We sell pool equipment online under our own brand and want a corded robotic pool cleaner for home pools.
It travels by parcel carrier, and a returned robot costs us the profit on several sales.

1. Volume is 20,000 a year. It is a mid-priced product: cost matters, but not at the price of returns.
2. It cleans the floor and the walls up to the waterline, by suction and with a brush, and steers itself.
3. It travels at 15 m/min or more, and crosses raised drain covers 8 mm high.
4. It draws at least 14 m³/h with clean filters, and holds at least 4 litres of debris, up to 40 N when wet.
5. The owner empties the filter without tools, and changes the brush with a household screwdriver.
6. The owner can set, without tools, how the robot drifts sideways along the waterline.
7. It weighs no more than 10 kg dry, without cable. Its handle takes 160 N, the pull when it leaves the water still full.
8. With the handle upright it fits within 470 mm long, 520 mm wide and 450 mm high.
9. It runs from our existing poolside supply: 24 V DC (30 V at most), 180 W, through an 8 mm floating cable with a foamed jacket, whose two cores also carry the control data. A 50 N pull on the cable must not reach the electrical connection.
10. It is IP68 at 3 m depth, in chlorinated or salted water, and stands in the sun between uses.
11. No opening over the running pump admits the 5.6 mm child's finger of IEC 61032.
12. Packed, it survives a drop of 0.8 m.

The designer's answer:

**What holds it to a wall**

Under water the robot should weigh almost nothing, or it won't climb. Out of the water it is a 9 kg object full of water, hauled up by one hand. These two cases set most of the design.

For the wall I use the pump twice. It draws water in underneath and throws it out of the top, so the reaction presses the robot onto the surface. At an estimated 15.6 m³/h, 4.3 kg/s leaves at about 1.1 m/s, which gives 4.7 N. I estimate 0.5 kg of weight in water, or 5 N, so the jet alone doesn't hold the robot by friction. Suction under the nozzles must supply the rest. That margin is thin and needs a pool test.

To get the weight that low, air sits in one dry motor box, and closed-cell foam fills spare room: four sleeves inside the rollers (about 1.0 litre), two blocks on the motor box (0.4) and two in the handle (0.3). Everything else floods and drains through holes.

**Two motors, four rollers**

Steering needs the sides to run at different speeds. A gear motor for each of the four roller halves would do it, but each weighs 638 g. Two more bring 9 kg to about 10.3 kg, over the limit. So each side has one motor, and two toothed belts lead from a central 16-tooth pinion to 32-tooth pulleys at front and rear. The motor's 110 rpm becomes 55 rpm at a 100 mm foam roller: π × 0.1 × 55 = 17.3 m/min.

The hardest pull comes on a top step, with the robot still full. Slipping the rollers there takes 160 N × 0.8 × 0.05 m / 2 = 3.2 N m a side. The drive gives 2 × 2 × 0.95 = 3.8 N m rated. The current limit caps the motor at 2.5 N m, or 196 N at the pinion's 12.7 mm pitch radius. Eight AT5 teeth in mesh bear 225 N, even if one belt takes it all.

A track also runs round each side, to carry the robot over edges between the rollers. I considered letting it drive the rollers and leaving out the belts. At 15 N of tension and a wet friction of 0.3 it passes about 0.4 N m, so it only follows. Its lugs stay 14.6 mm above a flat floor.

The rollers turn on two fixed 10 mm axles of stainless 316. With 40 N on each roller half, an axle sees about 5.1 N m at its middle, or 52 MPa. Belts at their 196 N limit raise that to about 79 MPa, against a yield near 205 MPa. The side plates hold the axle ends. For a drop, saddles on the chassis stand 0.4 mm from the pulleys' spigots; once the plates have given that much, the saddles take the rest of the blow off the plates' posts. TPU bumpers cover the corners.

**One dry box**

Three separately sealed motors would each need their own housing and cable gland. I put both gear motors, the pump motor and the board in one glass-filled polypropylene box with one 3 mm cord seal under 14 screws. Four shaft ends leave it, each through two lip seals.

The pump motor takes 3.8 A × 24 V = 91 W and gives 70 W; each drive motor takes 36 W and gives 23 W. So 47 W must leave a plastic box. Each motor is therefore screwed to a turned, anodised aluminium carrier. The carrier's threaded nose passes the wall through an O-ring and takes a nut in the water. It holds the seals, carries the heat out, and leaves no screw through the wall. How hot the motors get is still to be worked out.

The drive shafts end at 187 mm from the centre and the chassis walls stand at about 158, so the box couldn't enter closed walls. Each wall has a slot open at the top; the box drops in, and a cover slides down after it.

The brush could have its own motor, but that means another sealed shaft. Instead an eccentric on the pump shaft's lower end shakes the brush bar ±1 mm at 2,800/60 = 47 Hz. The tufted strip slides on two pins, and springs press it to the floor with 1.8 N.

**Baskets in a suction hull**

A filter bag underneath gives plenty of room, but the owner would have to turn over a dripping 10 kg robot. Two baskets under hinged lids lift straight out of the top, one on each side of the pump. Each holds about 2.4 litres below the deck.

Water passes a height-adjustable nozzle and a rubber flap into each basket, then the cloth, the hull and the propeller. The propeller has a 42 mm pitch, so without slip it would move 1.96 m/s × 3,960 mm² = 28 m³/h; I expect a little over half of that. The hull is under suction, which pulls the thin deck away from the baskets' rims and would let water bypass the nozzles. Eight posts on the motor box's lid hold the deck up.

**A handle that steers**

The handle holds foam, so it floats upward and pulls on the robot. Each arm pivots on a slider in an arched slot with nine notches, 12 mm apart. Pressing a button by 3.5 mm frees its dog. With the two ends set differently the handle stands askew, and its lift pulls the robot sideways on a wall.

For the lift, 80 N at each pivot, 204 mm from the middle, over a section modulus of about 2,300 mm³ gives 7 MPa in the ASA grip. At the edge of the 4 mm vent in its top that may reach 21 MPa.

**Making and assembling it**

At 20,000 a year moulding suits nearly every piece. ASA goes where the sun reaches, ABS into the chassis and base, acetal into pulleys and sliders, and TPU into tracks and bumpers. Axles are cut from rod, and flaps and cloths are die-cut. Motors, belts, bearings, seals and the brush strip are bought.

The motor box is closed and pressure-tested first, then screwed into the chassis. The cable passes a grommet and a toothed grip, and plugs into the box lid while the chassis is open. The side panels follow, then the shell, whose rubber entry is slid along the cable, and the top cover, then rollers, belts, tracks and side plates, and last the baskets, lids and handle.

**Check against the brief**

- Cost at 20,000 a year: not costed; parts and tooling must be priced before release.
- Floor, walls and self-steering: to be tested; the wall grip is the main risk.
- Speed: not shown; 17.3 m/min against 15 needs 24 V at the motors. The drop along the cable has to be worked out, and about 3 V would use up the margin.
- Drain covers of 8 mm: to be tested with the nozzles at 11 mm or higher; the brush retreats to 9 mm, which leaves 1 mm before the soft rollers settle. Missed at the lowest nozzle setting, 5 mm. Before release the stop nuts must be lowered so that no nozzle goes below 11 mm (the model still has the old stop, at 5 mm); this gives up the strongest suction, so the wall grip has to be tested at that height.
- Flow: to be tested; estimated at 15.6 m³/h.
- Debris: volume met, about 4.8 litres; lifting 40 N of it wet is to be tested.
- Emptying without tools: met, with the handle swung aside. Brush change: met, two cross-head screws from below.
- Drift setting: no tools needed; its effect is to be tested.
- Mass: 9 kg by estimate, to be weighed.
- Handle at 160 N: to be tested, mainly its welded seam.
- Size: met, 420 × 472 × 403 mm over rollers, buttons and upright handle.
- Supply: open; 3.8 + 2 × 1.8 = 7.4 A, or 178 W of 180, leaves out the board and rests on an estimated pump current. That must be measured, and the board must slow the pump at 7.5 A. A jammed pump can draw 7.1 A by itself, so the drives must then stop.
- Cable pull of 50 N: to be tested.
- IP68 at 3 m, and years of chlorine, salt and sun: to be tested. The box lid's flat top sees about 8 MPa.
- Child's finger: met; the widest gap in the grille narrows to 4.7 mm.
- Packed drop: to be tested, once the packing is designed.

Some weak spots stay open. New foam sleeves or a new motor box mean stripping the running gear, which is workshop work; I still have to ask whether you can offer it. The zinc anode touches only its own screw and protects little else. It must be wired to the aluminium carriers, which salt water attacks beside stainless shafts. Data share the supply cores, so the link is slow and the robot answers with its motors paused; the board's circuit for this isn't in the model yet.

design.py (build123d, millimetres) builds the pieces and their assembly, and ends with product, the parts list, where each made piece names the folder of its shop programs. Its other words: bodies: what moves as one, the first standing still; joins: how the copies of a body hold; joints: a tree, each at 0 in the pose drawn; flexible: thin and springy; loops: pins that close a linkage; couples: gears, screws, belts and cables; followers: pushed along until they touch; rolls: how it runs on the floor; springs: their two ends; cables: drawn only; order: each copy with the way it comes from, and how far; show: about six seconds of the product at work; along: threaded on before the wire is fixed; limbs: a latch, tab or flap that bends as part of its piece; carries: the load of its use; yearly: how many are made in a year; spec: the ratings, loads, sizes and flows of such a product; turn: leaves its place by turning; drives: what moves each axis. Part 1 of 4:

FILE: design.py
"""Robotic pool cleaner: two tracks, four foam rollers, a pump with two filter baskets, a vibrating brush and a sliding handle.

X is travel, Y is across, Z is up. Body pieces are drawn where they stand. Pieces of the running gear are drawn as seen from
outside: X along the robot, Y up, Z outward from the centre plane. Outlines are lists of corners (u, v) or (u, v, radius).
"""

import math
from functools import cache

from build123d import *


# Mouldings
WALL = 2.5
THIN = 2
RIB = 1.5
DRAFT = 0.75
SEAM = 0.8  # gap between neighbouring covers
PLAY = 0.3  # running clearance between mouldings
PILOT = 0.8  # hole for a thread-forming screw, in diameters
SMALL, MEDIUM, LARGE, PLATE_SCREW = 2.9, 3.5, 4.2, 4.8  # thread-forming screws

# Skin: walls bowed in plan, under a roof that is arched lengthwise and crowned across
BODY_X, BODY_Y, BODY_BOW, BODY_CORNER, BODY_LEAN = 189.5, 191.5, 840, 8, 1
SKIN_Z, SHELL_Z = 100, 108
ARCH_Z = -520  # centre of all lengthwise arches
DECK_R, ROOF_R, CROWN, ROOF_EDGE = 711.6, 723.5, 7, 6
WING = [(60, 113), (165, SHELL_Z), (162, 148, 14), (77.4, 140), (76.4, 230)]  # half the side panel
PANEL_TOP_Y = 176  # where the side panel meets the top cover
GRIP_WINDOW = [(138, 130, 25), (156, 200)]  # half the finger opening under each lid
CORNER_NOTCH = (140, 151, 120)  # in the foot of each end wall: from, to and top
WELL_X, WELL_Y = (55.8, 166), 139.5  # filter openings in the deck
DECK_END = 183
COVER_SCREW, SHELL_SCREW, PAD_D, PAD_T = (90, 167), (150, 167), 11, 4.4
ENTRY_X, ENTRY_Z, ENTRY_HOLE = -116, 167, 18.4

# Top cover, lids and outlet
LID_SPLIT, LID_SLANT = 122, 20  # the seam between cover and lid on the side, and its lean
LID_Y = 145.6
HINGE_X, HINGE_Y, HINGE_Z, LUG_R, LUG_T, LUG_PITCH, PIN_D, PIN_L = 42, 75, 213, 4, 4, 4.5, 3, 22
LID_OPEN, LID_EYE, FIN_L, FIN_H = 125, 3.4, 28, 8.5
COVER_LUGS, LID_LUGS = (-2, 0, 2), (-1, 1)  # in pitches from the middle of a hinge
PANE_X, PANE_SIZE, PANE_LAP = 118, (84, 210, 15), 4
LATCH_W, LATCH_Z, LATCH_BARB, LATCH_ROOT, LATCH_BEND = 20, 161.7, 1.7, 178, 8
OUTLET_R, OUTLET_Z, OUTLET_SCREW, EAR_R, GRILLE_H = 47, 205, 55, 6.5, 7.5
DUCT_R, DUCT_Z = 38, 182
GRILLE_RINGS, GRILLE_PITCH, GRILLE_VANES = 5, 6.5, 6  # no gap is over 5, so the 5.6 child's finger of IEC 61032 stays out

# Chassis
BASE_Z, FLOOR_Z = 28, 41
HULL = [(102.5, BASE_Z), (104.5, 96, 50), (168, 109, 8), (170, 210)]  # half the hull, seen from the side
HULL_Y, HULL_CORNER = 158, 8
FLANGE_X, FLANGE_Y, GUSSETS = 185.5, 150, (-120, -75, -30, 30, 75, 120)
SLOT_W, SLOT_TAB, SLOT_TABS = 25.6, 12, [(16, True), (45, False), (72, True), (98, False)]  # way in for the drives, whose noses it locates
PANEL_SCREWS, PANEL_PAD, PANEL_CUP = [(68, 132), (68, 179), (125, 128)], 161, 2.5
CABLE_D, CABLE_Z, CABLE_HOLE_X, CABLE_HOLE = 8, 166, -106, (22, 12.4, 6)
GRIP_X, GRIP_SCREW, GRIP_W, GRIP_GAP, GRIP_BACK = -80, 8.5, 13, 6, 8.2  # the cord grip squeezes the foamed jacket by a quarter
WALL_PAD, WALL_DIMPLE, WALL_RIB_X = (58, 84, 49, 64), (6, 51), 104  # on the side walls, behind the tracks
SADDLE_Y, SADDLE_T, SADDLE_Z, SADDLE_END, SADDLE_GAP = 155, 3.4, (42, 116), 166, 0.4
ECCENTRIC_WELL = 36
DRAIN_AT, DRAIN_SIZE, DRAIN_SCREWS = (78, 70), (16, 40, 5), [(72, 102), (84, 102)]
FLAP_T, FLAP_HOLE, FLAP_COLLAR, FLAP_GRIP, FLAP_BOSS = 1.5, 5.2, 5, 1.2, 4  # the screws seat on collars, and squeeze the rubber by a fifth

# Base plate, nozzles and brush
BASE_SIZE = (199, 310, 6)
BASE_HOLE, BASE_SCREW, BASE_WELL = (75, 143), (91.5, 21), 12.5
RECESS_W, RECESS_Y, RECESS_DEEP, TAB_X = 60, 131, 4, 48
ANODE_Y, ANODE_SIZE = 143, (32, 20, 2.5)
MOUTH_BEVEL, MARK_W, MARK_DEEP = (2.2, 1.5), 1, 0.4
ARROW_R, ARROW_HALF, ARROW_HEAD, EAR_SLITS = 19, 45, (4.5, 4), (3.7, 130, 4)
NOZZLE_X, NOZZLE_Y, NOZZLE_Z = 78, -68, 11
NOZZLE_BORE, NOZZLE_TUBE, NOZZLE_LIP, NOZZLE_H = (29.4, 121.4, 3), (33.8, 125.8, 5.2), (38, 133, 6.5), 39
NOZZLE_ARM, NOZZLE_ARM_W, NOZZLE_ARM_H, NOZZLE_SEAT = 33.5, 48, 8, 4
NOZZLE_GROOVE_Y, NOZZLE_GROOVE = 46, (1.6, 1.2)
NOZZLE_TRAVEL, COLLAR_Z, GASKET_T, GASKET_SET = (-6, 12), 50, 4, 2.8  # the baskets squeeze their foam gaskets by 30%
ADJUSTER_D, ADJUSTER_PITCH, ADJUSTER_L, INSERT_L = 5, 0.8, 50, 8
BRUSH_ANGLE, BRUSH_SLOT, BAR_L, BAR_W, BAR_Z = 15, (19, 243), 238, 18, 33.5
BRUSH_BACK, TUFTS, TUFT_PITCH, TUFT_D, TUFT_Z, TUFT_ROW, TUFT_SPLAY = (14, 233, 7), 59, 3.9, 1.8, 9, 4.2, 6
BAR_EAR, BAR_EAR_W, BAR_PIN_D, BAR_PIN_Y, BAR_POCKET, BRUSH_SPRING_D = 127, 10, 6.3, 17.5 * TUFT_PITCH, 39.1, 8
BRUSH_DROP = 11  # the strip stands pushed home; its springs bring the tufts down to the floor with 2 in hand
THROW, ECCENTRIC_Z, ECCENTRIC_H, ECCENTRIC_COLLAR = 1, 37, 8, (14.5, 1.5)

# Rollers and tracks
AXLE_X, AXLE_Z, AXLE_D = 160, 50, 10
ROLLER_D, ROLLER_IN, ROLLER_OUT = 100, 9, 151
TUBE_R, TUBE_WALL, SLEEVE_BORE = 38, 2.2, 70
CORE_D, CORE_BORE, CORE_L = 71, 20, 70  # float inside each roller
FLOOD_HOLES, FLOOD_R, CAP_HOLE, TUBE_HOLE, HUB_HOLE = 6, 28.5, 8, 5, 5  # every room of a roller floods and drains
SPIGOT_R, SPIGOT_IN, SPIGOT_KEYS = 20.5, 137, 6
RIM_R, LAND_R, RIM_IN, RIM_OUT = 36.5, 27.5, 161, 192.5
LAND_IN, LAND_OUT, HUB_R, HUB_OUT, HUB_SCREW = 169, 187, 19, 200, 12.9
TRACK_IN, TRACK_W, TRACK_T, TRACK_STRETCH = 164, 28, 3, 1.2  # it is moulded this much short at each end, which keeps it taut with 15 N
LUGS, LUG_W, LUG_STEP, LUG_H, LUG_FIRST = 37, 18, 1.5, 5, 1.5
GUIDE_X, GUIDE_Z, GUIDE_R, GUIDE_HUB_R, GUIDE_PIN_R = 53.5, 36, 13.5, 8, 4.5
GUIDE_IN, GUIDE_DISC, GUIDE_OUT = 169.5, 186.8, 196
POST_X, POST_Z, POST_D, POST_BORE, POST_IN, POST_FLOOR = 28, 94, 10.8, 6.5, 174, 181
UPPER_R, UPPER_IN, UPPER_OUT, POST_PIN = 7.75, 162, 193, 7
BUSH_OD, BUSH_L, BUSH_FLANGE, BUSH_T, BUSH_PLAY, END_PLAY = 12, 10, 18, 1, 0.2, 0.6  # flanged plain bush 10 x 12 x 10
AXLE_END, AXLE_CHAMFER, AXLE_SCREW, AXLE_PITCH, AXLE_TAP, AXLE_DRILL = 213.5, 0.5, 5, 0.8, 12, 16

# AT5 belt drive: with 8 teeth in mesh a belt bears 225 N, and pulls 196 at the motors' current limit
BELT_PITCH, BELT_W, BELT_TEETH, BELT_BACK, BELT_LAND = 5, 8, 90, 0.9, 0.6
BELT_TOOTH = [(1.25, 1.2), (1.8, 0)]  # half an AT5 tooth: along the belt, depth
GROOVE = [(1.55, 1.25), (2, 0)]  # half an AT5 pulley groove
PINION_TEETH, PULLEY_TEETH = 16, 32
DRIVE_Z = 76
LANES = (169.5, 178.3)
PINION_IN, PINION_OUT, PINION_RIM, PINION_CORE = 166.5, 187, 15, (3.4, 8, 7.5)
CROSS_PIN_D, CROSS_PIN_L, CROSS_PIN_Z = 3, 16, 169
TENSION_X, TENSION_Z, TENSION_THROW = 52, 79, 2.5  # at mid travel the belt is stretched 0.4, or 50 N; the hub gives 1.1 less to 1.7 more
TENSION_R, TENSION_L, TENSION_RIM, TENSION_HUB, TENSION_AF = 13, 18, 15, 20, 22
TENSION_IN, TENSION_PIN, TENSION_FOOT, SERRATION, SERRATION_OUT = 168.4, 174, 14, (18, 5.2, 6), 171.5  # teeth, root and tip radius

# Side plates and bumpers
PLATE_OUT, PLATE_IN, PLATE_EDGE = 219, 204, 3
PLATE_LOW = [(176, 30.5, 14), (193, 47, 12)]
PLATE_HIGH = [(193, 79, 28), (83, 105, 4), (77, 111, 4), (0, 119, 480)]
HOOD_IN, HOOD_RISE, HOOD_Z = 170, 22, 76
PLATE_BAND, BAND_DEEP = [(148, 20), (118, 51, 6)], 2.5
PLATE_NOTCH = [(61, 20), (38, 43, 8)]
GIRDER_X, GIRDER_Z, GIRDER_IN = 138, (56, 75), 197.5  # deep ribs that lead the weight from posts and pins to the axles
BUMPER = [(129, 53, 13), (148, 37, 7), (152, 28, 5), (172, 23, 17), (192, 36, 22), (198, 55, 12), (166, 75, 40), (140, 75, 17)]
BUMPER_CROWN = [(134, 55, 9), (151, 43, 12), (155, 38, 3), (168, 39, 15), (181, 47, 18), (189, 56, 5), (164, 71, 36), (142, 71, 13)]
BUMPER_IN, BUMPER_ROOM, BUMPER_OUT = 212, 222.3, 225
BUMPER_RIDGE, RIDGE_W, RIDGE_H = [(136, 57), (141, 47, 12), (160, 37, 14), (165, 26.5)], 2.4, 0.8
BUMPER_PEGS, PEG_D, PEG_BARB, PEG_BARB_W = [(146, 61), (175, 56)], 7, 0.5, 3.6

# Handle and its locks
PIVOT_Z, RAIL_R, RAIL_HALF, RAIL_SLOT, RAIL_W, RAIL_OUT, RAIL_EDGE = 166, 290, 52, 10, 32, 196, 1.8
RAIL_IN, NOTCHES, NOTCH_PITCH, NOTCH_W, NOTCH_DEEP = 178, 9, 12, 3.5, 2.7
HANDLE_TILT, HANDLE_SWING = 16.5, 66
ARM_IN, ARM_SEAM, ARM_OUT, ARM_R, ARM_L, ARM_TOP_R = 204, 214, 223, 22.5, 140, 24.5
ARM_SHOULDER, ARM_JOINT = [(ARM_OUT, 144, 20), (213, 176, 7)], 158  # where the arm runs into the float box
HANDLE_PLAN = [(17, 62, 12), (31, 84, 25), (31, 172, 70), (25.8, 203, 20), (26, 217.5, 11)]  # a quarter of grip and floats, from above
HANDLE_SEAM = [(210, ARM_L, 4), (182, 188, 50), (110, 214, 150), (0, 222, 1000)]
HANDLE_UNDER = [(ARM_IN + 0.5, -40), (ARM_IN - 2, 130, 25), (170, 172, 60), (125, 191, 100), (0, 211, 600)]
HANDLE_TOP, HANDLE_BOW, HANDLE_EDGE, ARM_EDGE, ARM_DRAIN = 237, 640, 7, 5, (9, 1.5)
CAP_RIBS, ARM_RIBS, RIB_LAP, RIB_PLAY = [(30, 17, 217), (95, 31, 210)], (35, 75, 115), 3, 0.1  # along the grip, half width and tip; along the arm
VENTS, VENT_D = (-101, -36, 0, 36, 101), 4  # one at the top of each room between the ribs
CAP_NOTCH = 39.6  # in each end of the cap, under the arm's cover: it ends the corners' walls in a land
FLOAT_STOP = (10, 191.8, 188)  # half width, place and tip of the rib beyond each float
WELD_H, WELD_W, WELD_INSET, END_WELD = 0.4, 0.6, 2.1, (15, 217.3)  # energy director, drawn before it melts and the seam shuts
BUTTON_D, BUTTON_IN, BUTTON_OUT, BUTTON_TRAVEL, BUTTON_HOLE = 28, 228.5, 236, 3.5, 29  # the skirt is 2.5 short, so that the arm can rock under it
SLIDER_D, SLIDER_COLLAR, SHOE_L, SHOE_IN, SPRING_D, SPRING_SEAT = 18, 208.2, 15, 186, 9, 199
EYE_LAND, EYE_FLARE = 0.8, 15  # the eyes rock on the sliders when the handle is set diagonally
HANDLE_FLOAT, HANDLE_FLOAT_W = [(97, 198.4, 5), (126, 193.8, 100), (170.5, 174.6, 28), (185, 157, 5), (191, 203, 5), (145, 217.5, 400), (97, 226.5, 5)], 48
DOG_IN, DOG_SIZE, BOLT_D, BOLT_L, BOLT_AF, BOLT_HEAD, NUT_H = 171.5, (15, 21, 2), 5, 60, 8, 3.5, 4.7
SPACER_D, SPACER_WALL, DOG_OUT = 6.35, 0.5, 185.5  # quarter-inch tube
LOCK_WASHER, BUTTON_BARB = (5.3, 15, 1), 0.35  # ISO 7093, over which the button snaps
DOG_STOP, DOG_RAIL = 171, 8.6  # two ribs behind each dog keep its tongue in the slot while the bolt is out

# Motor box
BOX_SIZE, BOX_Z, BOX_RIM, BOX_WALL, BOX_FLANGE = (74, 292.4, 12), 46, 102, 3, (103, 309, 12)
BOX_TOP, TOWER_R, FLANGE_T = 130, 36.6, 4
BOX_SCREW_X, BOX_SCREW_Y, BOX_EAR, BOX_DOWEL = 46.5, (-134, -92, -46, 0, 46, 92, 134), (60, 144), (46.5, 113)
CORD, CORD_PATH, CORD_GROOVE = 3, (78.6, 297, 14), (3.8, 2.3)
SEAL_D, SEAL_OD, SEAL_W, SEAL_STOP, SEAL_STOP_T = 10, 18, 6, 14, 1.5  # rotary shaft seal 10 x 18 x 6, in an 18 H8 bore
BEARING_D, BEARING_OD, BEARING_W, BEARING_LAND = 12, 21, 5, 14.9  # 6801; its balls and seals are drawn with the outer ring
SHAFT_D, SHAFT_FLAT, SHAFT_CONE, END_SCREW = 8, 3, 2.7, 4
SHAFT_PLAY = 0.02  # a drive shaft is 12 f6, and slides into its bearing, so that no press force goes through the gearbox
GEAR_FACE, GEAR_D, GEAR_L, CAN_D, CAN_L, HALL_L, GEAR_PCD, MOTOR_PILOT = 139, 45, 38, 42, 56, 9, 36, 2
CARRIER_D, CARRIER_T, CARRIER_FLAT, CARRIER_L, CARRIER_WALL = 48, 4, 20, 21, 4.6  # each motor's heat goes through its carrier to the water
CARRIER_EDGE, SEAT_LEAD, CARRIER_HOLE, CARRIER_SINK = 0.3, 0.4, 4.5, 9.2
NOSE_D, NOSE_PITCH, NOSE_RELIEF, NOSE_NUT = 25, 1.5, (22.8, 2.5), (32, 7)  # M25 x 1.5
NOSE_CORD, NOSE_SEAT = 2, (28.2, 3.2)  # O-ring 25 x 2, squeezed by a fifth
RAMP_L, RAMP_ANGLE, RAMP_BLEND, RAMP_EDGE = 1.2, 20, 1, 0.3  # the O-ring's lead-ins, on the carrier's land and in its seat, to ISO 3601-2
SUNK_HEAD, SUNK_L = 8.96, 10  # ISO 10642 M4
PUMP_D, PUMP_Z, PUMP_L, PUMP_PILOT, PUMP_FLOAT, PUMP_BOSS = 63, 65, 95, 4, 2, 25  # it hangs from the lid, and its lower pilot slides in the tub
PROP_Z, PROP_HUB, PROP_H, PROP_R, PROP_PITCH, BLADES, BLADE_ARC, BLADE_T = 182.5, 15, 19, 36.3, 42, 3, 100, 2.2
BOARD_SIZE, BOARD_Y, BOARD_Z, BOARD_T, BOARD_HOLE = (62, 96, 3), -90, 106, 1.6, (26, 43)
SUPPLY_PLUG, PUMP_PLUG, DRIVE_PLUG, VH_PITCH, XH_PITCH = -4, 22, (14, 42), 3.96, 2.5  # JST VH and XH sockets; the supply's plug has two ways; the pump's has three, and comes in between the drives'
SOCKET_Y, SOCKET_Z, SOCKET_D, SOCKET_TOWER, DRIER_SIZE = -120, 144.5, 16, 17, (44, 60, 10)
FLOAT_Y, FLOAT_SIZE, FLOAT_TOP, FLOAT_PEG = 73, (70, 56, 8), 187.5, 18
DECK_POST, DECK_POST_W, DECK_POST_T = (28, 33), 8, 2.2  # place from the middle of each float, width and root of the ribs

# Filter baskets
BASKET_X, BASKET_Y, BASKET_Z, BASKET_GAP, BASKET_RIM = 57.5, 135, 66, 5.5, (53, 171, 143)
COAMING, COAMING_GAP = (58, 167.5, 134.5), 0.2  # inside of the wall that stands on the rim and shuts against the lid
INLET_X, INLET_SIZE, FLAP_SCREW_X, FLAP_SCREW_PITCH = 81.5, (23, 116, 4), 65, 48
SIEVE_Z, SIEVE_Y, SIEVE_BAR, SIEVE_POST, CLOTH_T, CLOTH_LAP = (80, 178), 123, 8, 12, 0.5, 4
SIEVE_RIB = (8, 3.4)  # depth and root of the ribs on the posts, which stand the pump's 5 kPa on a clogged cloth
END_SIEVE = [(67, 80, 3), (92, 80, 3), (98, 104, 14), (120, 120, 20), (152, 120, 3), (152, 164, 3), (67, 178, 3)]
BAIL_X, BAIL_Z, BAIL_D, BAIL_L, BAIL_BEND, BAIL_EYE = 110, 189.5, 4, 55, 6, 4.8


# ---------------------------------------------------------------- outlines and features


def slope(degrees):
    return math.tan(math.radians(degrees))


def polar(radius, degrees):
    return radius * math.cos(math.radians(degrees)), radius * math.sin(math.radians(degrees))


def arch_z(radius, x):
    """Height of a lengthwise arch at x."""
    return ARCH_Z + math.sqrt(radius**2 - x**2)


def rect(length, width, radius=0, at=(0, 0)):
    return [(at[0] + i * length / 2, at[1] + j * width / 2, radius) for i, j in ((-1, -1), (1, -1), (1, 1), (-1, 1))]


def span(u0, u1, v0, v1, radius=0):
    return [(u0, v0, radius), (u1, v0, radius), (u1, v1, radius), (u0, v1, radius)]


def both_sides(half):
    """Half an outline, and its mirror image in u = 0."""
    return [*half, *((-c[0], *c[1:]) for c in half[::-1] if c[0])]


def pair(u, v):
    return [(u, v), (-u, v)]


def opposite(u, v):
    return [(u, v), (-u, -v)]


def four(u, v):
    return [(u, v), (-u, v), (-u, -v), (u, -v)]


def grown(corners, by):
    """The outline moved outward, or inward if by is negative; its radii follow."""
    points = [Vector(c[0], c[1]) for c in corners]
    way = math.copysign(1, sum(p.cross(q).Z for p, q in zip(points, points[1:] + points[:1])))
    moved = []
    for before, point, after, corner in zip(points[-1:] + points, points, points[1:] + points[:1], corners):
        a, b = (point - before).normalized(), (after - point).normalized()
        point += Vector(a.Y + b.Y, -a.X - b.X) * (way * by / (1 + a.dot(b)))
        radius = corner[2] if len(corner) > 2 else 0
        moved.append((point.X, point.Y, radius and max(radius + by * way * math.copysign(1, a.cross(b).Z), 0.3)))
    return moved


def outline(corners):
    """The face inside an outline of lines and tangent arcs."""
    points, bends = [Vector(c[0], c[1]) for c in corners], []
    for before, point, after, corner in zip(points[-1:] + points, points, points[1:] + points[:1], corners):
        back, on, radius = (before - point).normalized(), (after - point).normalized(), corner[2] if len(corner) > 2 else 0
        half = math.radians(back.get_angle(on)) / 2
        reach = radius / math.tan(half)
        bends.append((point + back * reach, point + (back + on).normalized() * (radius / math.sin(half) - radius), point + on * reach) if radius else (point,))
    edges = []
    for bend, following in zip(bends, bends[1:] + bends[:1]):
        if len(bend) > 1:
            edges.append(Edge.make_three_point_arc(*bend))
        edges.append(Edge.make_line(bend[-1], following[0]))
    return Face(Wire(edges))


def prism(corners, z0, z1, draft=DRAFT, on=Plane.XY, mode=Mode.ADD):
    """A drafted extrusion from z0 to z1 over the plane: true to its outline at z0, and narrower toward z1."""
    with BuildPart(mode=Mode.PRIVATE) as feature:
        if draft:
            loft([on.offset(z0) * outline(corners), on.offset(z1) * outline(grown(corners, -abs(z1 - z0) * slope(draft)))], ruled=True)
        else:
            extrude(on.offset(z0) * outline(corners), abs(z1 - z0), dir=on.z_dir * math.copysign(1, z1 - z0))
    return add(feature.part, mode=mode)


def turned(corners, spots=((0, 0),), on=Plane.XY, mode=Mode.ADD):
    """A profile of (radius, height) revolved about the plane's normal, at each spot."""
    with BuildPart(mode=Mode.PRIVATE) as feature:
        revolve(Plane.XZ * outline(corners), Axis.Z)
    return add([on.location * Pos(*spot) * feature.part for spot in spots], mode=mode)


def boss(d, z0, z1, spots=((0, 0),), draft=DRAFT, on=Plane.XY, mode=Mode.ADD, tip=0):
    """A round boss, d across at z0 and narrower toward z1, where its tip may be chamfered."""
    r = d / 2 - abs(z1 - z0) * slope(draft)
    end = [(r, z1 - math.copysign(tip, z1 - z0)), (r - tip, z1)] if tip else [(r, z1)]
    return turned([(0, z0), (d / 2, z0), *end, (0, z1)], spots, on, mode)


def hole(d, z0, z1, spots=((0, 0),), draft=0, on=Plane.XY):
    return boss(d, z0, z1, spots, draft, on, Mode.SUBTRACT)


def pilot(screw, z0, z1, spots, on=Plane.XY):
    """The cored hole for a thread-forming screw that enters at z0, with its lead-in and draft."""
    r, lead = screw * PILOT / 2 + 0.05, math.copysign(0.4, z1 - z0)
    return turned([(0, z0), (r + 0.4, z0), (r, z0 + lead), (r - abs(z1 - z0) * slope(0.5), z1), (0, z1)], spots, on, Mode.SUBTRACT)


def lead_in(d, mouth, depth, spots=((0, 0),), on=Plane.XY):
    """The chamfer at the mouth of a hole; its depth is signed, into the hole."""
    return hole(d + 2 * abs(depth), mouth, mouth + depth + math.copysign(0.3, depth), spots, 45, on)


def ribs(lines, z0, z1, thick=RIB, draft=0.5, on=Plane.XY):
    """Ribs along lines ((u, v), (u, v)), rooted at z0."""
    with BuildPart(mode=Mode.PRIVATE) as feature:
        for a, b in lines:
            way = Vector(*b) - Vector(*a)
            with Locations(Location((Vector(*a) + way / 2), math.degrees(math.atan2(way.Y, way.X)))):
                prism(rect(way.length, thick), z0, z1, draft)
    return add(on.location * feature.part)


def hexagon(across_flats):
    return [polar(across_flats / math.sqrt(3), 60 * k) for k in range(6)]


def circle_of(count, radius, first=0):
    return [polar(radius, first + 360 * k / count) for k in range(count)]


def star(spots, radius, first=0):
    """The lines of three ribs that cross at each spot."""
    return [(Vector(*spot) + Vector(*polar(radius, first + a)), Vector(*spot) - Vector(*polar(radius, first + a))) for spot in spots for a in (0, 60, 120)]


def flatted_bore(z0, z1, play):
    """The bore for an 8 mm motor shaft with its flat toward +X, drafted from its waist to both ends."""
    waist, flare = (z0 + z1) / 2, (z1 - z0) / 2 * slope(0.55)
    with BuildPart(mode=Mode.PRIVATE) as bore:
        for z, more in ((z0, play + flare), (waist, play), (z1, play + flare)):
            with BuildSketch(Plane.XY.offset(z)):
                Circle(SHAFT_D / 2 + more)
                split(bisect_by=Plane.YZ.offset(SHAFT_FLAT + more), keep=Keep.BOTTOM)
        loft(ruled=True)
    return add(bore.part, mode=Mode.SUBTRACT)


def lug(corners, y, thick, root, tip):
    """An upright web at y with this side outline, thinning from its root to its tip."""
    with BuildPart(mode=Mode.PRIVATE) as web:
        prism(corners, -y - thick, -y + thick, 0, RIGHT)
        prism(rect(2 * FAR, thick, at=(0, y)), root, tip, 0.6, mode=Mode.INTERSECT)
    return web.part


RIGHT = Plane.XZ  # the right side seen from outside: u along the robot, v up
LEFT = Plane(origin=(0, 0, 0), x_dir=(-1, 0, 0), z_dir=(0, 1, 0))
FRONT = Plane.YZ
REAR = Plane(origin=(0, 0, 0), x_dir=(0, -1, 0), z_dir=(-1, 0, 0))
TURNED = Plane(origin=(0, 0, 0), x_dir=(-1, 0, 0), z_dir=(0, 0, 1))  # the floor plan turned end for end
BRUSH = Plane.XY.rotated((0, 0, -BRUSH_ANGLE))  # v runs along the brush
ENDS = [Location(), Rot(0, 0, 180)]  # front and rear, or right and left
FAR = 300  # beyond every piece
FLOOR_TOP = FLOOR_Z + WALL
DECK_UNDER = DECK_R - WALL
ADJUSTER = (NOZZLE_X - NOZZLE_ARM, NOZZLE_Y)


# ---------------------------------------------------------------- the skin, and the covers cut from it


@cache
def arch(radius):
    """All that lies under a lengthwise arch."""
    with BuildPart() as drum:
        with BuildSketch(RIGHT):
            with BuildLine():
                ThreePointArc((-FAR, arch_z(radius, FAR)), (0, arch_z(radius, 0)), (FAR, arch_z(radius, FAR)))
                Polyline((FAR, arch_z(radius, FAR)), (FAR, 0), (-FAR, 0), (-FAR, arch_z(radius, FAR)))
            make_face()
        extrude(amount=FAR, both=True)
    return drum.part


@cache
def walls(inset):
    """The body's bowed plan, drawn upward with its lean."""
    with BuildPart() as body:
        with BuildSketch(Plane.XY.offset(SKIN_Z)) as plan:
            Rectangle(2 * (BODY_X - inset), 2 * FAR)
            for side in (1, -1):
                with Locations((0, side * (BODY_Y - BODY_BOW))):
                    Circle(BODY_BOW - inset, mode=Mode.INTERSECT)
            fillet(plan.vertices(), BODY_CORNER + 2 - inset)
        extrude(amount=130, taper=BODY_LEAN)
    return body.part


@cache
def roof(inset):
    """All that lies under the crowned roof."""
    edge, wide = ARCH_Z + ROOF_R - inset, BODY_Y + 4
    with BuildPart() as body:
        with BuildSketch(FRONT):
            with BuildLine():
                ThreePointArc((-wide, edge), (0, edge + CROWN), (wide, edge))
                Polyline((wide, edge), (wide, 50), (-wide, 50), (-wide, edge))
            make_face()
        revolve(axis=Axis((0, 0, ARCH_Z), (0, 1, 0)), revolution_arc=44)
    return body.part.rotate(Axis((0, 0, ARCH_Z), (0, 1, 0)), -22)


@cache
def skin(inset):
    with BuildPart() as body:
        add(walls(inset))
        add(roof(inset), mode=Mode.INTERSECT)
        fillet(body.faces().sort_by(Axis.Z)[-1].edges(), ROOF_EDGE - inset)
    return body.part


def pad_z(spot):
    """Underside of the flat screw pad that lies in the deck at this spot."""
    return round(arch_z(DECK_R - WALL / 2, spot[0]) - PAD_T / 2, 1)


def roof_z(x, y):
    return arch_z(ROOF_R + CROWN * (1 - (y / (BODY_Y + 4)) ** 2), x)


def shell_panel_gap():
    return grown(both_sides([(WING[1][0] + 1, SHELL_Z - 13), *WING[2:]]), SEAM)


def corner_notches():
    near, far, top = CORNER_NOTCH
    return [[(way * (near - 0.3), SHELL_Z - 1), (way * (far + 0.3), SHELL_Z - 1), (way * far, top), (way * near, top)] for way in (1, -1)]


def make_shell():
    with BuildPart() as shell:
        add(walls(0) & arch(DECK_R))
        add(walls(WALL) & arch(DECK_UNDER), mode=Mode.SUBTRACT)
        split(bisect_by=Plane.XY.offset(SHELL_Z))
        for side in (RIGHT, LEFT):  # room for the side panels
            prism(shell_panel_gap(), PANEL_PAD + 0.5, FAR, 0, side, Mode.SUBTRACT)
        for end in (FRONT, REAR):  # finger openings under the lids
            prism(both_sides(GRIP_WINDOW), DECK_END, FAR, 0, end, Mode.SUBTRACT)
            for notch in corner_notches():
                prism(notch, DECK_END, FAR, 0, end, Mode.SUBTRACT)
        for plan in (Plane.XY, TURNED):  # filter openings
            prism(span(*WELL_X, -WELL_Y, WELL_Y, 8), 150, 200, 0, plan, Mode.SUBTRACT)
        hole(2 * (DUCT_R + WALL + 0.5), 150, 200)
        for spot in (COVER_SCREW, SHELL_SCREW):  # screw pads
            boss(PAD_D, pad_z(spot), pad_z(spot) + PAD_T, four(*spot), 0)
            hole(MEDIUM + 0.5, 150, 200, four(*spot))
        hole(ENTRY_HOLE, 170, FAR, [(ENTRY_X, ENTRY_Z)], on=RIGHT)
    return shell.part


def rail_band(half_width, z0, z1, draft=DRAFT, mode=Mode.ADD):
    """The arched handle slot, or a band that follows it, on the right side."""
    swing = math.degrees(RAIL_HALF / RAIL_R)
    with BuildPart(mode=Mode.PRIVATE) as band:
        for z, half in ((z0, half_width), (z1, half_width - abs(z1 - z0) * slope(draft))):
            with BuildSketch(RIGHT.offset(z)):
                SlotArc(Edge.make_three_point_arc(*((Vector(0, PIVOT_Z - RAIL_R) + Vector(*polar(RAIL_R, 90 + k * swing))) for k in (-1, 0, 1))), 2 * half)
        loft(ruled=True)
    return add(band.part, mode=mode)


def panel_screws():
    return [spot for screw in PANEL_SCREWS for spot in pair(*screw)]


def make_side_panel():
    behind = BODY_Y - 12
    with BuildPart() as panel:
        add(skin(0) - skin(WALL))
        prism(both_sides(WING), PANEL_TOP_Y - 8, BODY_Y + 8, DRAFT, RIGHT, Mode.INTERSECT)
        prism(span(-FAR, FAR, arch_z(DECK_R, 0), FAR), 0, PANEL_TOP_Y, 0, RIGHT, Mode.SUBTRACT)
        with BuildPart() as rim:  # raised rail
            rail_band(RAIL_W / 2, RAIL_OUT, behind, -3)
            fillet(rim.faces().sort_by(Axis.Y)[0].edges(), 2.5)
            add(skin(WALL / 2), mode=Mode.SUBTRACT)
        rail_band(RAIL_W / 2 - WALL, RAIL_OUT - WALL, behind, -3, Mode.SUBTRACT)
        rail_band(RAIL_SLOT / 2 + WALL + 0.3, RAIL_OUT - WALL, RAIL_IN)
        rail_band(RAIL_SLOT / 2, RAIL_OUT + 1, RAIL_IN - 1, -0.5, Mode.SUBTRACT)
        fillet(panel.faces().sort_by(Axis.Y)[0].inner_wires().edges(), RAIL_EDGE)
        for k in range(-(NOTCHES // 2), NOTCHES // 2 + 1):  # notches for the lock dog
            station = Plane(origin=(0, 0, PIVOT_Z - RAIL_R), x_dir=(1, 0, 0), z_dir=(0, -1, 0)).rotated((0, k * math.degrees(NOTCH_PITCH / RAIL_R), 0))
            prism(rect(NOTCH_W + PLAY, DOG_SIZE[1], at=(0, RAIL_R)), RAIL_IN + NOTCH_DEEP, RAIL_IN - 1, -2, station, Mode.SUBTRACT)
        with BuildPart():  # screw bosses
            boss(2 * LARGE + 0.3, BODY_Y, PANEL_PAD, panel_screws(), on=RIGHT)
            add(skin(WALL / 2), mode=Mode.INTERSECT)
        for x, z in panel_screws():
            pilot(LARGE, PANEL_PAD, BODY_Y - x**2 / (2 * BODY_BOW) - WALL - 1.5, [(x, z)], RIGHT)
    return panel.part


@cache
def lid_field(by):
    """What the front lid takes of the roof, grown by this much."""
    foot = arch_z(DECK_R, LID_SPLIT)
    with BuildPart() as field:
        prism(span(HINGE_X - by, FAR, -LID_Y - by, LID_Y + by), SKIN_Z, FAR, 0)
        prism([(LID_SPLIT - by + 20 * slope(LID_SLANT), foot - 20), (FAR, foot - 20), (FAR, foot + 40), (LID_SPLIT - by - 40 * slope(LID_SLANT), foot + 40)], -FAR, FAR, 0, RIGHT)
        hole(2 * (OUTLET_R + 4.5 - by), 0, FAR)
    return field.part


def outlet_plate(by, z0, z1, draft=DRAFT, mode=Mode.ADD):
    """The round outlet with its two screw ears, grown by this much."""
    with BuildPart(mode=Mode.PRIVATE) as plate:
        boss(2 * (OUTLET_R + by), z0, z1, draft=draft)
        prism(rect(2 * (EAR_R + by), 2 * (OUTLET_SCREW + EAR_R + by), EAR_R + by - 0.5), z0, z1, draft)
    return add(plate.part, mode=mode)


def knuckles(lugs, fin=False):
    """The knuckles of one lid's two hinges; the lid's own rise to fins, whose tips land on the cover when it is open."""
    foot, top, far = roof_z(HINGE_X, HINGE_Y) - WALL + 0.4, HINGE_Z + LUG_R, roof_z(HINGE_X + FIN_L, HINGE_Y)
    outer = [(HINGE_X + LUG_R + 0.15, foot), (HINGE_X + LUG_R, top, 2.8)]
    if fin:
        outer = [(HINGE_X + FIN_L, far - WALL + 0.6), (HINGE_X + FIN_L, far - 0.6), (HINGE_X + LUG_R, HINGE_Z + FIN_H, 3), (HINGE_X + 0.7, HINGE_Z + FIN_H, 0.8), (HINGE_X + 0.5, top)]
    side = [(HINGE_X - LUG_R - 0.15, foot), *outer, (HINGE_X - LUG_R, top, 3.7 if fin else 2.8)]
    return [lug(side, way * HINGE_Y + k * LUG_PITCH, LUG_T, foot - 3, top + 5) for way in (1, -1) for k in lugs]


def lid_lug_spots():
    return [(x, y + k * LUG_PITCH) for x, y in four(HINGE_X, HINGE_Y) for k in LID_LUGS]


def make_top_cover():
    with BuildPart() as cover:
        add(skin(0) - skin(WALL) - arch(DECK_R + SEAM))
        with BuildPart():  # wall that closes each filter opening down to the deck
            for plan in (Plane.XY, TURNED):
                prism(span(HINGE_X - 4.8, LID_SPLIT - 6, -LID_Y - 2.8, LID_Y + 2.8), 215, 175, 0.5, plan)
                prism(span(HINGE_X - 3, LID_SPLIT, -LID_Y - 1, LID_Y + 1), 215, 175, -0.5, plan, Mode.SUBTRACT)
            hole(2 * OUTLET_R, 215, 170, draft=-0.6)
            add(skin(WALL / 2) - arch(DECK_R), mode=Mode.INTERSECT)
        add([lid_field(SEAM / 2), Rot(Z=180) * lid_field(SEAM / 2)], mode=Mode.SUBTRACT)
        for side in (RIGHT, LEFT):
            prism(grown(both_sides(WING), SEAM), PANEL_TOP_Y - SEAM, FAR, 0, side, Mode.SUBTRACT)
        with BuildPart():  # sunk seat of the outlet, and wells for the cover's screws
            outlet_plate(PLAY + THIN + 0.3, 215, OUTLET_Z - WALL)
            boss(PAD_D + 0.6, 215, pad_z(COVER_SCREW) + PAD_T, four(*COVER_SCREW))
            add(skin(WALL / 2), mode=Mode.INTERSECT)
        outlet_plate(PLAY, OUTLET_Z, 215, -DRAFT, Mode.SUBTRACT)
        hole(2 * (DUCT_R + WALL + 0.5), 170, FAR)
        boss(2 * MEDIUM + 0.5, OUTLET_Z - WALL, arch_z(DECK_R, 0), opposite(0, OUTLET_SCREW))
        pilot(MEDIUM, OUTLET_Z, 190, opposite(0, OUTLET_SCREW))
        hole(2 * MEDIUM + 0.5, pad_z(COVER_SCREW) + PAD_T + WALL, 215, four(*COVER_SCREW), -DRAFT)
        hole(MEDIUM + 0.5, 170, 215, four(*COVER_SCREW))
        add([turn * knuckle for knuckle in knuckles(COVER_LUGS) for turn in ENDS])
        hole(PIN_D - 0.04, -FAR, FAR, pair(HINGE_X, HINGE_Z), on=RIGHT)
        with Locations(*lid_lug_spots()):
            prism(rect(2 * LUG_R + 2, 2 * LUG_PITCH - LUG_T), roof_z(HINGE_X, HINGE_Y) - 4, FAR, 0, mode=Mode.SUBTRACT)
    return cover.part


LIP_X = BODY_X - WALL - (arch_z(DECK_R, BODY_X) - SKIN_Z) * slope(BODY_LEAN)  # inside of the lid's end lip


def latch_slits():
    return [span(LIP_X - 6, LIP_X + 6, y - 1.1, y + 1.1) for y in (LATCH_W / 2 + 1, -LATCH_W / 2 - 1)]


def make_lid():
    with BuildPart() as lid:
        add(skin(0) - skin(WALL) - arch(DECK_R + SEAM))
        add(lid_field(-SEAM / 2), mode=Mode.INTERSECT)
        prism(rect(*PANE_SIZE, at=(PANE_X, 0)), 170, FAR, 0, mode=Mode.SUBTRACT)
        with BuildPart():  # feet that rest on the deck
            ribs([((x, side * (LID_Y + 6)), (x + 44, side * (LID_Y + 6))) for x in [LID_SPLIT + 8] for side in (1, -1)], 210, 160, THIN)
            add(skin(WALL / 2) - arch(DECK_R), mode=Mode.INTERSECT)
        for y in (HINGE_Y, -HINGE_Y):  # hinge knuckles
            prism(rect(4 * LUG_R + 1, PIN_L + 1, at=(HINGE_X, y)), 190, FAR, 0, mode=Mode.SUBTRACT)
        add(knuckles(LID_LUGS, fin=True))
        hole(LID_EYE, -FAR, FAR, [(HINGE_X, HINGE_Z)], on=RIGHT)
        # latch: a tongue of the lip that hooks under the chassis flange
        prism(span(LIP_X - 3, LIP_X + 0.8, 160, LATCH_ROOT), -LATCH_W / 2 - 1, LATCH_W / 2 + 1, 0, RIGHT, Mode.SUBTRACT)
        prism([(LIP_X + 0.8, 170), (LIP_X + 0.9, LATCH_Z), (LIP_X - LATCH_BARB, LATCH_Z), (LIP_X - LATCH_BARB, LATCH_Z - 0.8), (LIP_X + 0.8, LATCH_Z - 5), (LIP_X + WALL, LATCH_Z - 5), (LIP_X + WALL - 0.2, 170)], -LATCH_W / 2 - 1, LATCH_W / 2 + 1, 0, RIGHT)
        for slit in latch_slits():
            prism(slit, LATCH_Z - 6, 195, mode=Mode.SUBTRACT)
    return lid.part


def make_window():
    with BuildPart() as window:
        prism(grown(rect(*PANE_SIZE, at=(PANE_X, 0)), PANE_LAP), 170, FAR, 0)
        add(roof(0) - roof(WALL + THIN), mode=Mode.INTERSECT)
        with BuildPart(mode=Mode.SUBTRACT):  # rebate for the lid
            prism(rect(2 * FAR, 2 * FAR), 170, FAR, 0)
            prism(grown(rect(*PANE_SIZE, at=(PANE_X, 0)), -0.15), 170, FAR, 0, mode=Mode.SUBTRACT)
            add(roof(WALL), mode=Mode.SUBTRACT)
        with BuildPart(mode=Mode.SUBTRACT):
            prism(grown(rect(*PANE_SIZE, at=(PANE_X, 0)), -WALL), 170, FAR, 0)
            add(roof(WALL), mode=Mode.INTERSECT)
    return window.part


def make_duct():
    top, lean = OUTLET_Z + WALL, (OUTLET_Z - DUCT_Z) * slope(0.5)
    with BuildPart() as duct:
        outlet_plate(0, OUTLET_Z, top)
        boss(2 * (DUCT_R + WALL + lean), OUTLET_Z, DUCT_Z, draft=0.5)
        turned([(0, DUCT_Z), (DUCT_R + 1.2, DUCT_Z), (DUCT_R, DUCT_Z + THIN), (DUCT_R + lean, top), (0, top)], mode=Mode.SUBTRACT)
        hole(MEDIUM + 0.5, OUTLET_Z, top, opposite(0, OUTLET_SCREW))
    return duct.part


def make_grille():
    low = OUTLET_Z + WALL
    top = low + GRILLE_H
    with BuildPart() as grille:
        outlet_plate(0, low, low + WALL)
        turned([(DUCT_R, low), (DUCT_R + 4, low), (DUCT_R + 3, top, 1.2), (DUCT_R + 0.3, top, 1.2)])
        hole(2 * DUCT_R + 0.4, low, top, draft=-2)
        for r in (k * GRILLE_PITCH for k in range(1, GRILLE_RINGS + 1)):
            turned([(r - 1, low), (r + 1, low), (r + 0.8, top, 0.6), (r - 0.8, top, 0.6)])
        ribs([((0, 0), polar(DUCT_R + 1.5, 360 * k / GRILLE_VANES)) for k in range(GRILLE_VANES)], low, top - 1, THIN, 1)
        hole(MEDIUM + 0.5, low, top, opposite(0, OUTLET_SCREW))
    return grille.part


def make_cable_entry():
    bore, neck = CABLE_D / 2, ENTRY_HOLE / 2
    with BuildPart() as entry:
        turned([(bore, -6.5), (neck, -6.5), (neck + 2, -4), (neck + 2, -WALL), (neck, -WALL), (neck, 0), (18, 0), (18, 3.2, 1.5), (16.3, 3.2), (16.2, 8, 2), (11.5, 8.3), (11, 12.5, 3), (bore + 0.5, 12.5, 1.2), (bore, 8)])
    return entry.part


# ---------------------------------------------------------------- side plates and bumpers


def plate_outline(rise=0):
    return both_sides([*PLATE_LOW, *((x, z + rise, r) for x, z, r in PLATE_HIGH)])


@cache
def plate_body(inset):
    """The side plate as a solid: its top rises toward the shell as a hood over the track."""
    face, depth = PLATE_OUT - inset, PLATE_OUT - HOOD_IN
    with BuildPart() as body:
        loft([Pos(Z=face) * outline(grown(plate_outline(HOOD_RISE * inset / depth), -inset * 1.08)), Pos(Z=HOOD_IN) * outline(grown(plate_outline(HOOD_RISE), 1 - inset * 1.08))], ruled=True)
        if inset < PLATE_EDGE - 1:
            fillet(body.faces().sort_by(Axis.Z)[-1].edges(), PLATE_EDGE - inset)
        prism(grown(both_sides(PLATE_BAND), inset / 2 - BAND_DEEP), face - BAND_DEEP, face + 0.5, -45, mode=Mode.SUBTRACT)
        prism(grown(both_sides(PLATE_NOTCH), inset), PLATE_OUT + 1, HOOD_IN - 1, 1, mode=Mode.SUBTRACT)
    return body.part


@cache
def plate_back():
    """What lies behind the side plate's rim: the running gear below, the shell above."""
    with BuildPart() as back:
        prism([(0, 0), (0, PLATE_IN), (HOOD_Z - 16, PLATE_IN), (HOOD_Z - 2, HUB_OUT - 3, 8), (HOOD_Z + 2, HOOD_IN - 10), (HOOD_Z + 2, 0)], -FAR, FAR, 0, FRONT)
        with BuildSketch(Plane.XZ):
            with Locations((0, BODY_Y - BODY_BOW)):
                Circle(BODY_BOW + 0.5)
        extrude(amount=-FAR)
    return back.part

def make_side_plate():
    face, guides, posts, axles = PLATE_OUT - WALL, pair(GUIDE_X, GUIDE_Z), pair(POST_X, POST_Z), pair(AXLE_X, AXLE_Z)
    with BuildPart() as plate:
        add(plate_body(0) - plate_body(WALL) - plate_back())
        with BuildPart():  # stiffening ribs
            ribs([*(pair(FAR, z) for z in GIRDER_Z), *(((x, 20), (x, 130)) for x in (-120, -88, 88, 120)), *(((x, 20), (x, 100)) for x, _ in axles)], face + 1, PLATE_IN + 2, RIB + 0.1)
            ribs([*(pair(GIRDER_X, z) for z in GIRDER_Z), pair(88, POST_Z), *(((x, GIRDER_Z[0]), (x, 130)) for x, _ in posts), *(((x, z), (x, 130)) for x, z in guides)], face + 1, GIRDER_IN, RIB + 0.3)
            add(plate_body(WALL / 2), mode=Mode.INTERSECT)
        boss(AXLE_D + 6, face, HUB_OUT + BUSH_T + END_PLAY, axles)  # sockets of the axles
        hole(AXLE_D + 0.1, AXLE_END, HUB_OUT, axles, -0.5)
        lead_in(AXLE_D + 0.3, HUB_OUT + BUSH_T + END_PLAY, 1, axles)
        hole(AXLE_SCREW + 0.5, HUB_OUT, PLATE_OUT, axles)
        hole(2 * AXLE_SCREW + 0.5, AXLE_END + WALL, PLATE_OUT, axles, -DRAFT)
        boss(POST_D + 1.2, face, UPPER_OUT + 0.5, posts, 0.5)  # posts of the upper rollers
        boss(POST_D, UPPER_OUT + 0.5, POST_IN, posts, 0.5, tip=0.6)
        hole(POST_BORE, PLATE_OUT, POST_FLOOR + WALL, posts, 0.5)
        hole(SMALL + 0.3, POST_IN, PLATE_OUT, posts)
        hole(POST_PIN, POST_IN, POST_FLOOR, posts, 0.5)
        lead_in(POST_PIN, POST_IN, 0.5, posts)
        ribs(star(guides, GUIDE_PIN_R + 0.9), face - BAND_DEEP + 0.5, GUIDE_OUT + 0.5, 2.2)  # ribbed pins of the guide rollers
        ribs(star(guides, GUIDE_PIN_R), GUIDE_OUT + 0.5, RIM_IN - 0.5, 1.9)
        hole(PEG_D + 0.05, PLATE_IN, PLATE_OUT, [spot for peg in BUMPER_PEGS for spot in pair(*peg)])
    return plate.part


def bumper_section(degrees):
    """The bumper's pillow, a quarter ellipse from its outline on the side plate to its crown."""
    inward, up = 1 - math.cos(math.radians(degrees)), math.sin(math.radians(degrees))
    corners = [tuple(a + (b - a) * inward for a, b in zip(low, high)) for low, high in zip(BUMPER, BUMPER_CROWN)]
    return Pos(Z=PLATE_OUT + (BUMPER_OUT - PLATE_OUT) * up) * outline(corners)


def make_right_bumper():
    with BuildPart() as bumper:
        pillow = loft([bumper_section(degrees) for degrees in (0, 25, 45, 65, 85)])
        with BuildPart():  # the ridge that runs down across the pillow
            sides = [[(x + way * RIDGE_W * 0.35, z + way * RIDGE_W * 0.35, *radius) for x, z, *radius in BUMPER_RIDGE] for way in (1, -1)]
            prism(sides[0] + sides[1][::-1], BUMPER_OUT + RIDGE_H + 0.1, PLATE_OUT + 2, -8)
            add(Pos(Z=RIDGE_H) * pillow, mode=Mode.INTERSECT)
        prism(BUMPER, PLATE_OUT, BUMPER_IN, 1)
        prism(grown(plate_outline(), 0.3), PLATE_OUT, BUMPER_IN - 1, -2, mode=Mode.SUBTRACT)
        prism(grown(BUMPER_CROWN, -1), PLATE_OUT, BUMPER_ROOM, 3, mode=Mode.SUBTRACT)  # room for the axle's screw
        hook = PLATE_OUT - WALL  # barbed pegs that snap into the side plate
        turned([(0, BUMPER_ROOM), (PEG_D / 2, BUMPER_ROOM), (PEG_D / 2, hook), (PEG_D / 2 + PEG_BARB, hook), (PEG_D / 2 - 0.8, hook - 3.5), (0, hook - 3.5)], BUMPER_PEGS)
        with BuildPart(mode=Mode.SUBTRACT):  # two barbs are left on each peg
            boss(PEG_D + 2, hook, hook - 4, BUMPER_PEGS, 0)
            hole(PEG_D, hook, hook - 4, BUMPER_PEGS)
            for peg in BUMPER_PEGS:
                prism(rect(2 * PEG_D, PEG_BARB_W, at=peg), hook, hook - 4, 0, mode=Mode.SUBTRACT)
        hole(PEG_D - 3.4, hook - 3.5, BUMPER_ROOM, BUMPER_PEGS, 1)
    return bumper.part


def make_left_bumper():
    with BuildPart() as bumper:
        add(mirror(make_right_bumper(), Plane.YZ, mode=Mode.PRIVATE))
    return bumper.part


# ---------------------------------------------------------------- handle: X across the arm, Y along the grip, Z from the pivot to the grip


def handle_plan(open_ends=False):
    quarter = [*HANDLE_PLAN[:-1], (HANDLE_PLAN[-1][0], ARM_OUT)] if open_ends else HANDLE_PLAN
    return both_sides([*((c[0], -c[1], *c[2:]) for c in quarter[::-1]), *quarter])


@cache
def under_seam():
    """All that lies under the seam between the handle's core and its cap."""
    with BuildPart() as below:
        prism(both_sides([(FAR, -60), (FAR, ARM_L), *HANDLE_SEAM]), -60, 60, 0, FRONT)
    return below.part


@cache
def core_body(inset):
    with BuildPart() as body:
        prism(grown(handle_plan(open_ends=True), -inset), HANDLE_SEAM[-1][1] + 20, -35)
        prism(grown(both_sides(HANDLE_UNDER), inset), -60, 60, 0, FRONT, Mode.SUBTRACT)
        fillet([edge for edge in body.edges(Select.NEW) if edge.center().Z > 0 and abs(edge.center().X) > 1], HANDLE_EDGE - inset)
        for side in (RIGHT, LEFT):  # round ends of the arms
            with BuildPart(mode=Mode.SUBTRACT):
                prism(span(-60, 60, -60, 0), 0, FAR + 10, 0, side)
                hole(2 * (ARM_R - inset), ARM_SEAM, ARM_IN - 5, draft=3, on=side)
                hole(2 * (ARM_R - inset), ARM_SEAM, FAR + 10, on=side)
    return body.part


def arm_half(s):
    """Half the width of an arm at its seam, this far from the pivot."""
    return ARM_R + (ARM_TOP_R - ARM_R) * (s + ARM_R) / (ARM_L + ARM_R)


def core_room(height, half=HANDLE_PLAN[-1][0]):
    """Half the width inside the core at this height, where its plan is half wide."""
    return half - WALL - (HANDLE_SEAM[-1][1] + 20 - height) * slope(DRAFT)


def make_handle_core():
    with BuildPart() as core:
        add(core_body(0) - core_body(WALL))
        add(Pos(Z=-WELD_H) * under_seam(), mode=Mode.INTERSECT)
        with BuildPart():  # energy director along the grip and the float boxes
            prism(grown(handle_plan(open_ends=True), WELD_W / 2 - WELD_INSET), ARM_L - 2, HANDLE_TOP, 0)
            prism(grown(handle_plan(open_ends=True), -WELD_W / 2 - WELD_INSET), ARM_L - 2, HANDLE_TOP, 0, mode=Mode.SUBTRACT)
            add(under_seam() - Pos(Z=-1) * under_seam(), mode=Mode.INTERSECT)
        prism(rect(120, 2 * (ARM_SEAM - WELD_H)), -60, FAR, 0, mode=Mode.INTERSECT)
        for side in (RIGHT, LEFT):  # energy directors along the arms, and pivot eyes
            ribs([[(way * (arm_half(s) - WALL / 2), s) for s in (2, ARM_L - 4)] for way in (1, -1)], ARM_SEAM - WELD_H, ARM_SEAM, WELD_W + 0.2, 30, side)
            hole(SLIDER_D + 2 * PLAY, ARM_IN + EYE_LAND, ARM_IN - 2, on=side)
            hole(SLIDER_D + 2 * PLAY, ARM_IN + EYE_LAND, ARM_SEAM, draft=-EYE_FLARE, on=side)
    return core.part


@cache
def cap_body(inset):
    with BuildPart() as body:
        prism(grown(handle_plan(), -inset - 0.4), ARM_L - 5, HANDLE_TOP + 10)
        boss(2 * (HANDLE_BOW - inset), -60, 60, [(0, HANDLE_TOP - HANDLE_BOW)], 0, FRONT, Mode.INTERSECT)
        fillet(body.faces().sort_by(Axis.Z)[-1].edges(), HANDLE_EDGE + 1 - inset)
    return body.part


def arm_outline():
    top = ARM_SHOULDER[-1][1] + 10
    return both_sides([(ARM_R, -ARM_R - 0.3, ARM_R - 0.1), (arm_half(top), top)])


@cache
def arm_body(inset):
    """The outer side of the right arm as a solid: flat up to its shoulder, which runs into the float box."""
    back, s = ARM_SEAM - 12, ARM_SHOULDER[-1][1]
    side = [(0, -60), (ARM_OUT, -60), *ARM_SHOULDER, (0, s)]
    with BuildPart() as body:
        prism(grown(arm_outline(), (ARM_SEAM - back) * slope(1) - inset), back, ARM_OUT + 1, 1, RIGHT)
        prism(grown(side, -inset), -60, 60, 0, REAR, Mode.INTERSECT)
        fillet([edge for edge in body.edges(Select.NEW) if edge.center().Y < -back - 0.1], ARM_EDGE - inset)
    return body.part


def make_handle_cap():
    with BuildPart() as cap:
        add(cap_body(0) + [end * arm_body(0) for end in ENDS] - cap_body(WALL) - under_seam())
        for end in (REAR, FRONT):  # the arms' covers take the rest
            prism([(ARM_SEAM - 0.2, ARM_L - 2), (FAR, ARM_L - 2), (FAR, ARM_JOINT), (ARM_SEAM, ARM_JOINT)], -60, 60, 0, end, Mode.SUBTRACT)
        prism(rect(CAP_NOTCH, 2 * FAR), ARM_L - 2, ARM_JOINT, mode=Mode.SUBTRACT)
        ribs([pair(END_WELD[0], way * END_WELD[1]) for way in (1, -1)], ARM_JOINT, ARM_JOINT - WELD_H, WELD_W + 0.2, 30)  # energy directors onto the covers
        with BuildPart():  # cross ribs whose tips locate in the core
            for y, half, tip in CAP_RIBS:
                ribs([pair(core_room(tip, half) - RIB_PLAY + (HANDLE_TOP - tip) * slope(0.5), way * y) for way in (1, -1)], HANDLE_TOP, tip, RIB + 0.3)
            ribs([pair(FLOAT_STOP[0], way * FLOAT_STOP[1]) for way in (1, -1)], HANDLE_TOP - 20, FLOAT_STOP[2], RIB + 0.3)
            add(cap_body(WALL / 2), mode=Mode.INTERSECT)
        hole(VENT_D, HANDLE_TOP + 1, HANDLE_TOP - 15, [(0, y) for y in VENTS], DRAFT)
    return cap.part


def make_arm_cover():  # parted from the cap under the shoulder, as no core could leave its hollow
    r, top = BUTTON_HOLE / 2, ARM_JOINT - WELD_H + (END_WELD[1] - ARM_SEAM) * slope(1)
    with BuildPart() as cover:
        add(arm_body(0) - arm_body(WALL))
        prism(span(-60, 60, -60, top), ARM_SEAM, ARM_OUT + 1, 1, RIGHT, Mode.INTERSECT)
        ribs([pair(core_room(s) - RIB_PLAY, s) for s in ARM_RIBS], ARM_OUT - WALL + 0.5, ARM_SEAM - RIB_LAP, RIB + 0.1, on=RIGHT)  # their tips locate in the core
        prism(rect(ARM_DRAIN[0], 4 * WALL, at=(0, -ARM_R)), ARM_SEAM, ARM_SEAM + ARM_DRAIN[1], 3, RIGHT, Mode.SUBTRACT)  # the handle floods and drains at its feet
        turned([(0, ARM_SEAM), (r, ARM_SEAM), (r, ARM_OUT - 0.6, 1.2), (r + 3, ARM_OUT + 0.1), (0, ARM_OUT + 0.1)], on=RIGHT, mode=Mode.SUBTRACT)  # the rounded hole under the button
    return cover.part


def make_handle_float():
    with BuildPart() as block:
        for way in (1, -1):
            prism(HANDLE_FLOAT, 0, way * HANDLE_FLOAT_W / 2, 1.5, FRONT)
        ends = block.faces().sort_by(Axis.X)
        fillet(ends[0].edges() + ends[-1].edges(), 3.5)
    return block.part


BOLT_Z = DOG_IN + NUT_H + BOLT_L - 7.2  # underside of the lock bolt's head
WASHER_Z = BOLT_Z - LOCK_WASHER[2]


def make_button():  # drawn over the bolt, whose head bears on z = 0
    r, foot, top = BUTTON_D / 2, BUTTON_IN - BOLT_Z, BUTTON_OUT - BOLT_Z
    bore, under, stem = LOCK_WASHER[1] / 2 + 0.03, -LOCK_WASHER[2], ARM_OUT - THIN - BOLT_Z
    with BuildPart() as button:
        turned([(0, top), (r - 0.2, top, 2.5), (r, foot, 0.6), (r - 1.9, foot), (r - 2.1, top - WALL), (0, top - WALL)])
        # a sleeve that snaps over the washer once the bolt is tight, and a pad that pushes on the bolt's head
        turned([(bore - 0.05, top - 1), (bore + 1.5, top - 1), (bore + 1.35, stem), (bore + 0.15, stem), (bore + 0.05, under - 2), (bore - BUTTON_BARB, under - 0.7), (bore - BUTTON_BARB, under - 0.3), (bore, under)])
        boss(BOLT_D, top - 1, BOLT_HEAD)
    return button.part


def make_slider():
    top = WASHER_Z - BUTTON_TRAVEL - 0.2
    with BuildPart() as slider:
        boss(SLIDER_D, SLIDER_COLLAR, RAIL_OUT, draft=0.5)
        boss(SLIDER_D + 7, SLIDER_COLLAR, SLIDER_COLLAR + WALL)
        boss(SPRING_D + 4.6, SLIDER_COLLAR + WALL, top, draft=0.5)  # meets the washer before the shoe can leave its slot
        prism(rect(SHOE_L, RAIL_SLOT - 2 * PLAY, 4.5), RAIL_OUT, SHOE_IN, 0.5)
        hole(SPRING_D + 0.6, SPRING_SEAT, top, draft=-0.5)
        hole(SPACER_D + PLAY + 0.2, SHOE_IN, SPRING_SEAT, draft=0.55)
    return slider.part


def make_lock_dog():
    back = RAIL_IN - 0.5
    with BuildPart() as dog:
        prism(rect(*DOG_SIZE), back, back - WALL)
        boss(BOLT_AF + 5.5, back - WALL, DOG_IN)
        prism(rect(NOTCH_W, DOG_SIZE[1] - 4), back, RAIL_IN + NOTCH_DEEP, 2)  # tooth
        prism(rect(SHOE_L - 2, RAIL_SLOT - 2 * PLAY, 4.5), back, DOG_OUT, 0.5)  # tongue, which stays in the slot
        prism(hexagon(BOLT_AF - 0.1), DOG_IN, DOG_IN + NUT_H, 0, mode=Mode.SUBTRACT)
        hole(BOLT_D + PLAY + 0.05, DOG_OUT, DOG_IN, draft=0.55)
    return dog.part


def make_lock_spacer():
    with BuildPart() as spacer:
        with BuildSketch(Plane.XY.offset(DOG_OUT)):
            Circle(SPACER_D / 2)
            Circle(SPACER_D / 2 - SPACER_WALL, mode=Mode.SUBTRACT)
        extrude(amount=WASHER_Z - DOG_OUT)
    return spacer.part


# ---------------------------------------------------------------- chassis, base plate, nozzles and brush


def hull_side(inset, z):
    """Y of the chassis side wall at this height."""
    return HULL_Y - inset + (z - BASE_Z) * slope(DRAFT)


@cache
def hull(inset):
    """The chassis as a solid: narrow between the rollers, and flared out above them."""
    with BuildPart() as body:
        prism(grown(both_sides(HULL), -inset), -FAR, FAR, 0, RIGHT)
        prism(rect(2 * FAR, 2 * hull_side(inset, 0)), 0, FAR, -DRAFT, mode=Mode.INTERSECT)
        fillet([edge for edge in body.edges(Select.NEW) if abs(edge.center().X) > 1], HULL_CORNER - inset)
        if inset:
            split(bisect_by=Plane.XY.offset(FLOOR_Z + inset))
    return body.part


def ear_lines(spot):
    return [((x, y), (x, math.copysign(HULL_Y + 1, y))) for x, y in four(*spot)]


BOX_SEAT = BOX_RIM - FLANGE_T
GRIP_SCREWS = [(GRIP_X, CABLE_Z + way * GRIP_SCREW) for way in (1, -1)]
SKIRT = grown(rect(*NOZZLE_TUBE, at=(NOZZLE_X, NOZZLE_Y)), 3)
BRUSH_PADS = opposite(0, BAR_EAR - 3) + opposite(0, BAR_EAR - 9)
DRAIN_SPOTS = [spot for screw in DRAIN_SCREWS for spot in opposite(*screw)]


def serration(play=0, at=(0, 0)):
    """The teeth by which a tension hub keeps its setting."""
    teeth, root, tip = SERRATION
    return [tuple(Vector(*at) + Vector(*polar(r + play, 360 * (k + part) / teeth)))[:2] for k in range(teeth) for r, part in ((tip, -0.15), (tip, 0.15), (root, 0.5))]


def dog_rails(centre, reaches, z0, z1):
    """The two arched ribs behind a lock dog, over these stretches of its way."""
    with BuildPart() as rails:
        for r in (RAIL_R - DOG_RAIL, RAIL_R + DOG_RAIL):
            turned([(r - 0.9, z0), (r + 0.9, z0), (r + 0.75, z1), (r - 0.75, z1)], [(0, centre)])
        with BuildPart(mode=Mode.INTERSECT):
            for u0, u1 in reaches:
                prism(span(u0, u1, centre, centre + 2 * RAIL_R), z0, z1)
    return rails.part
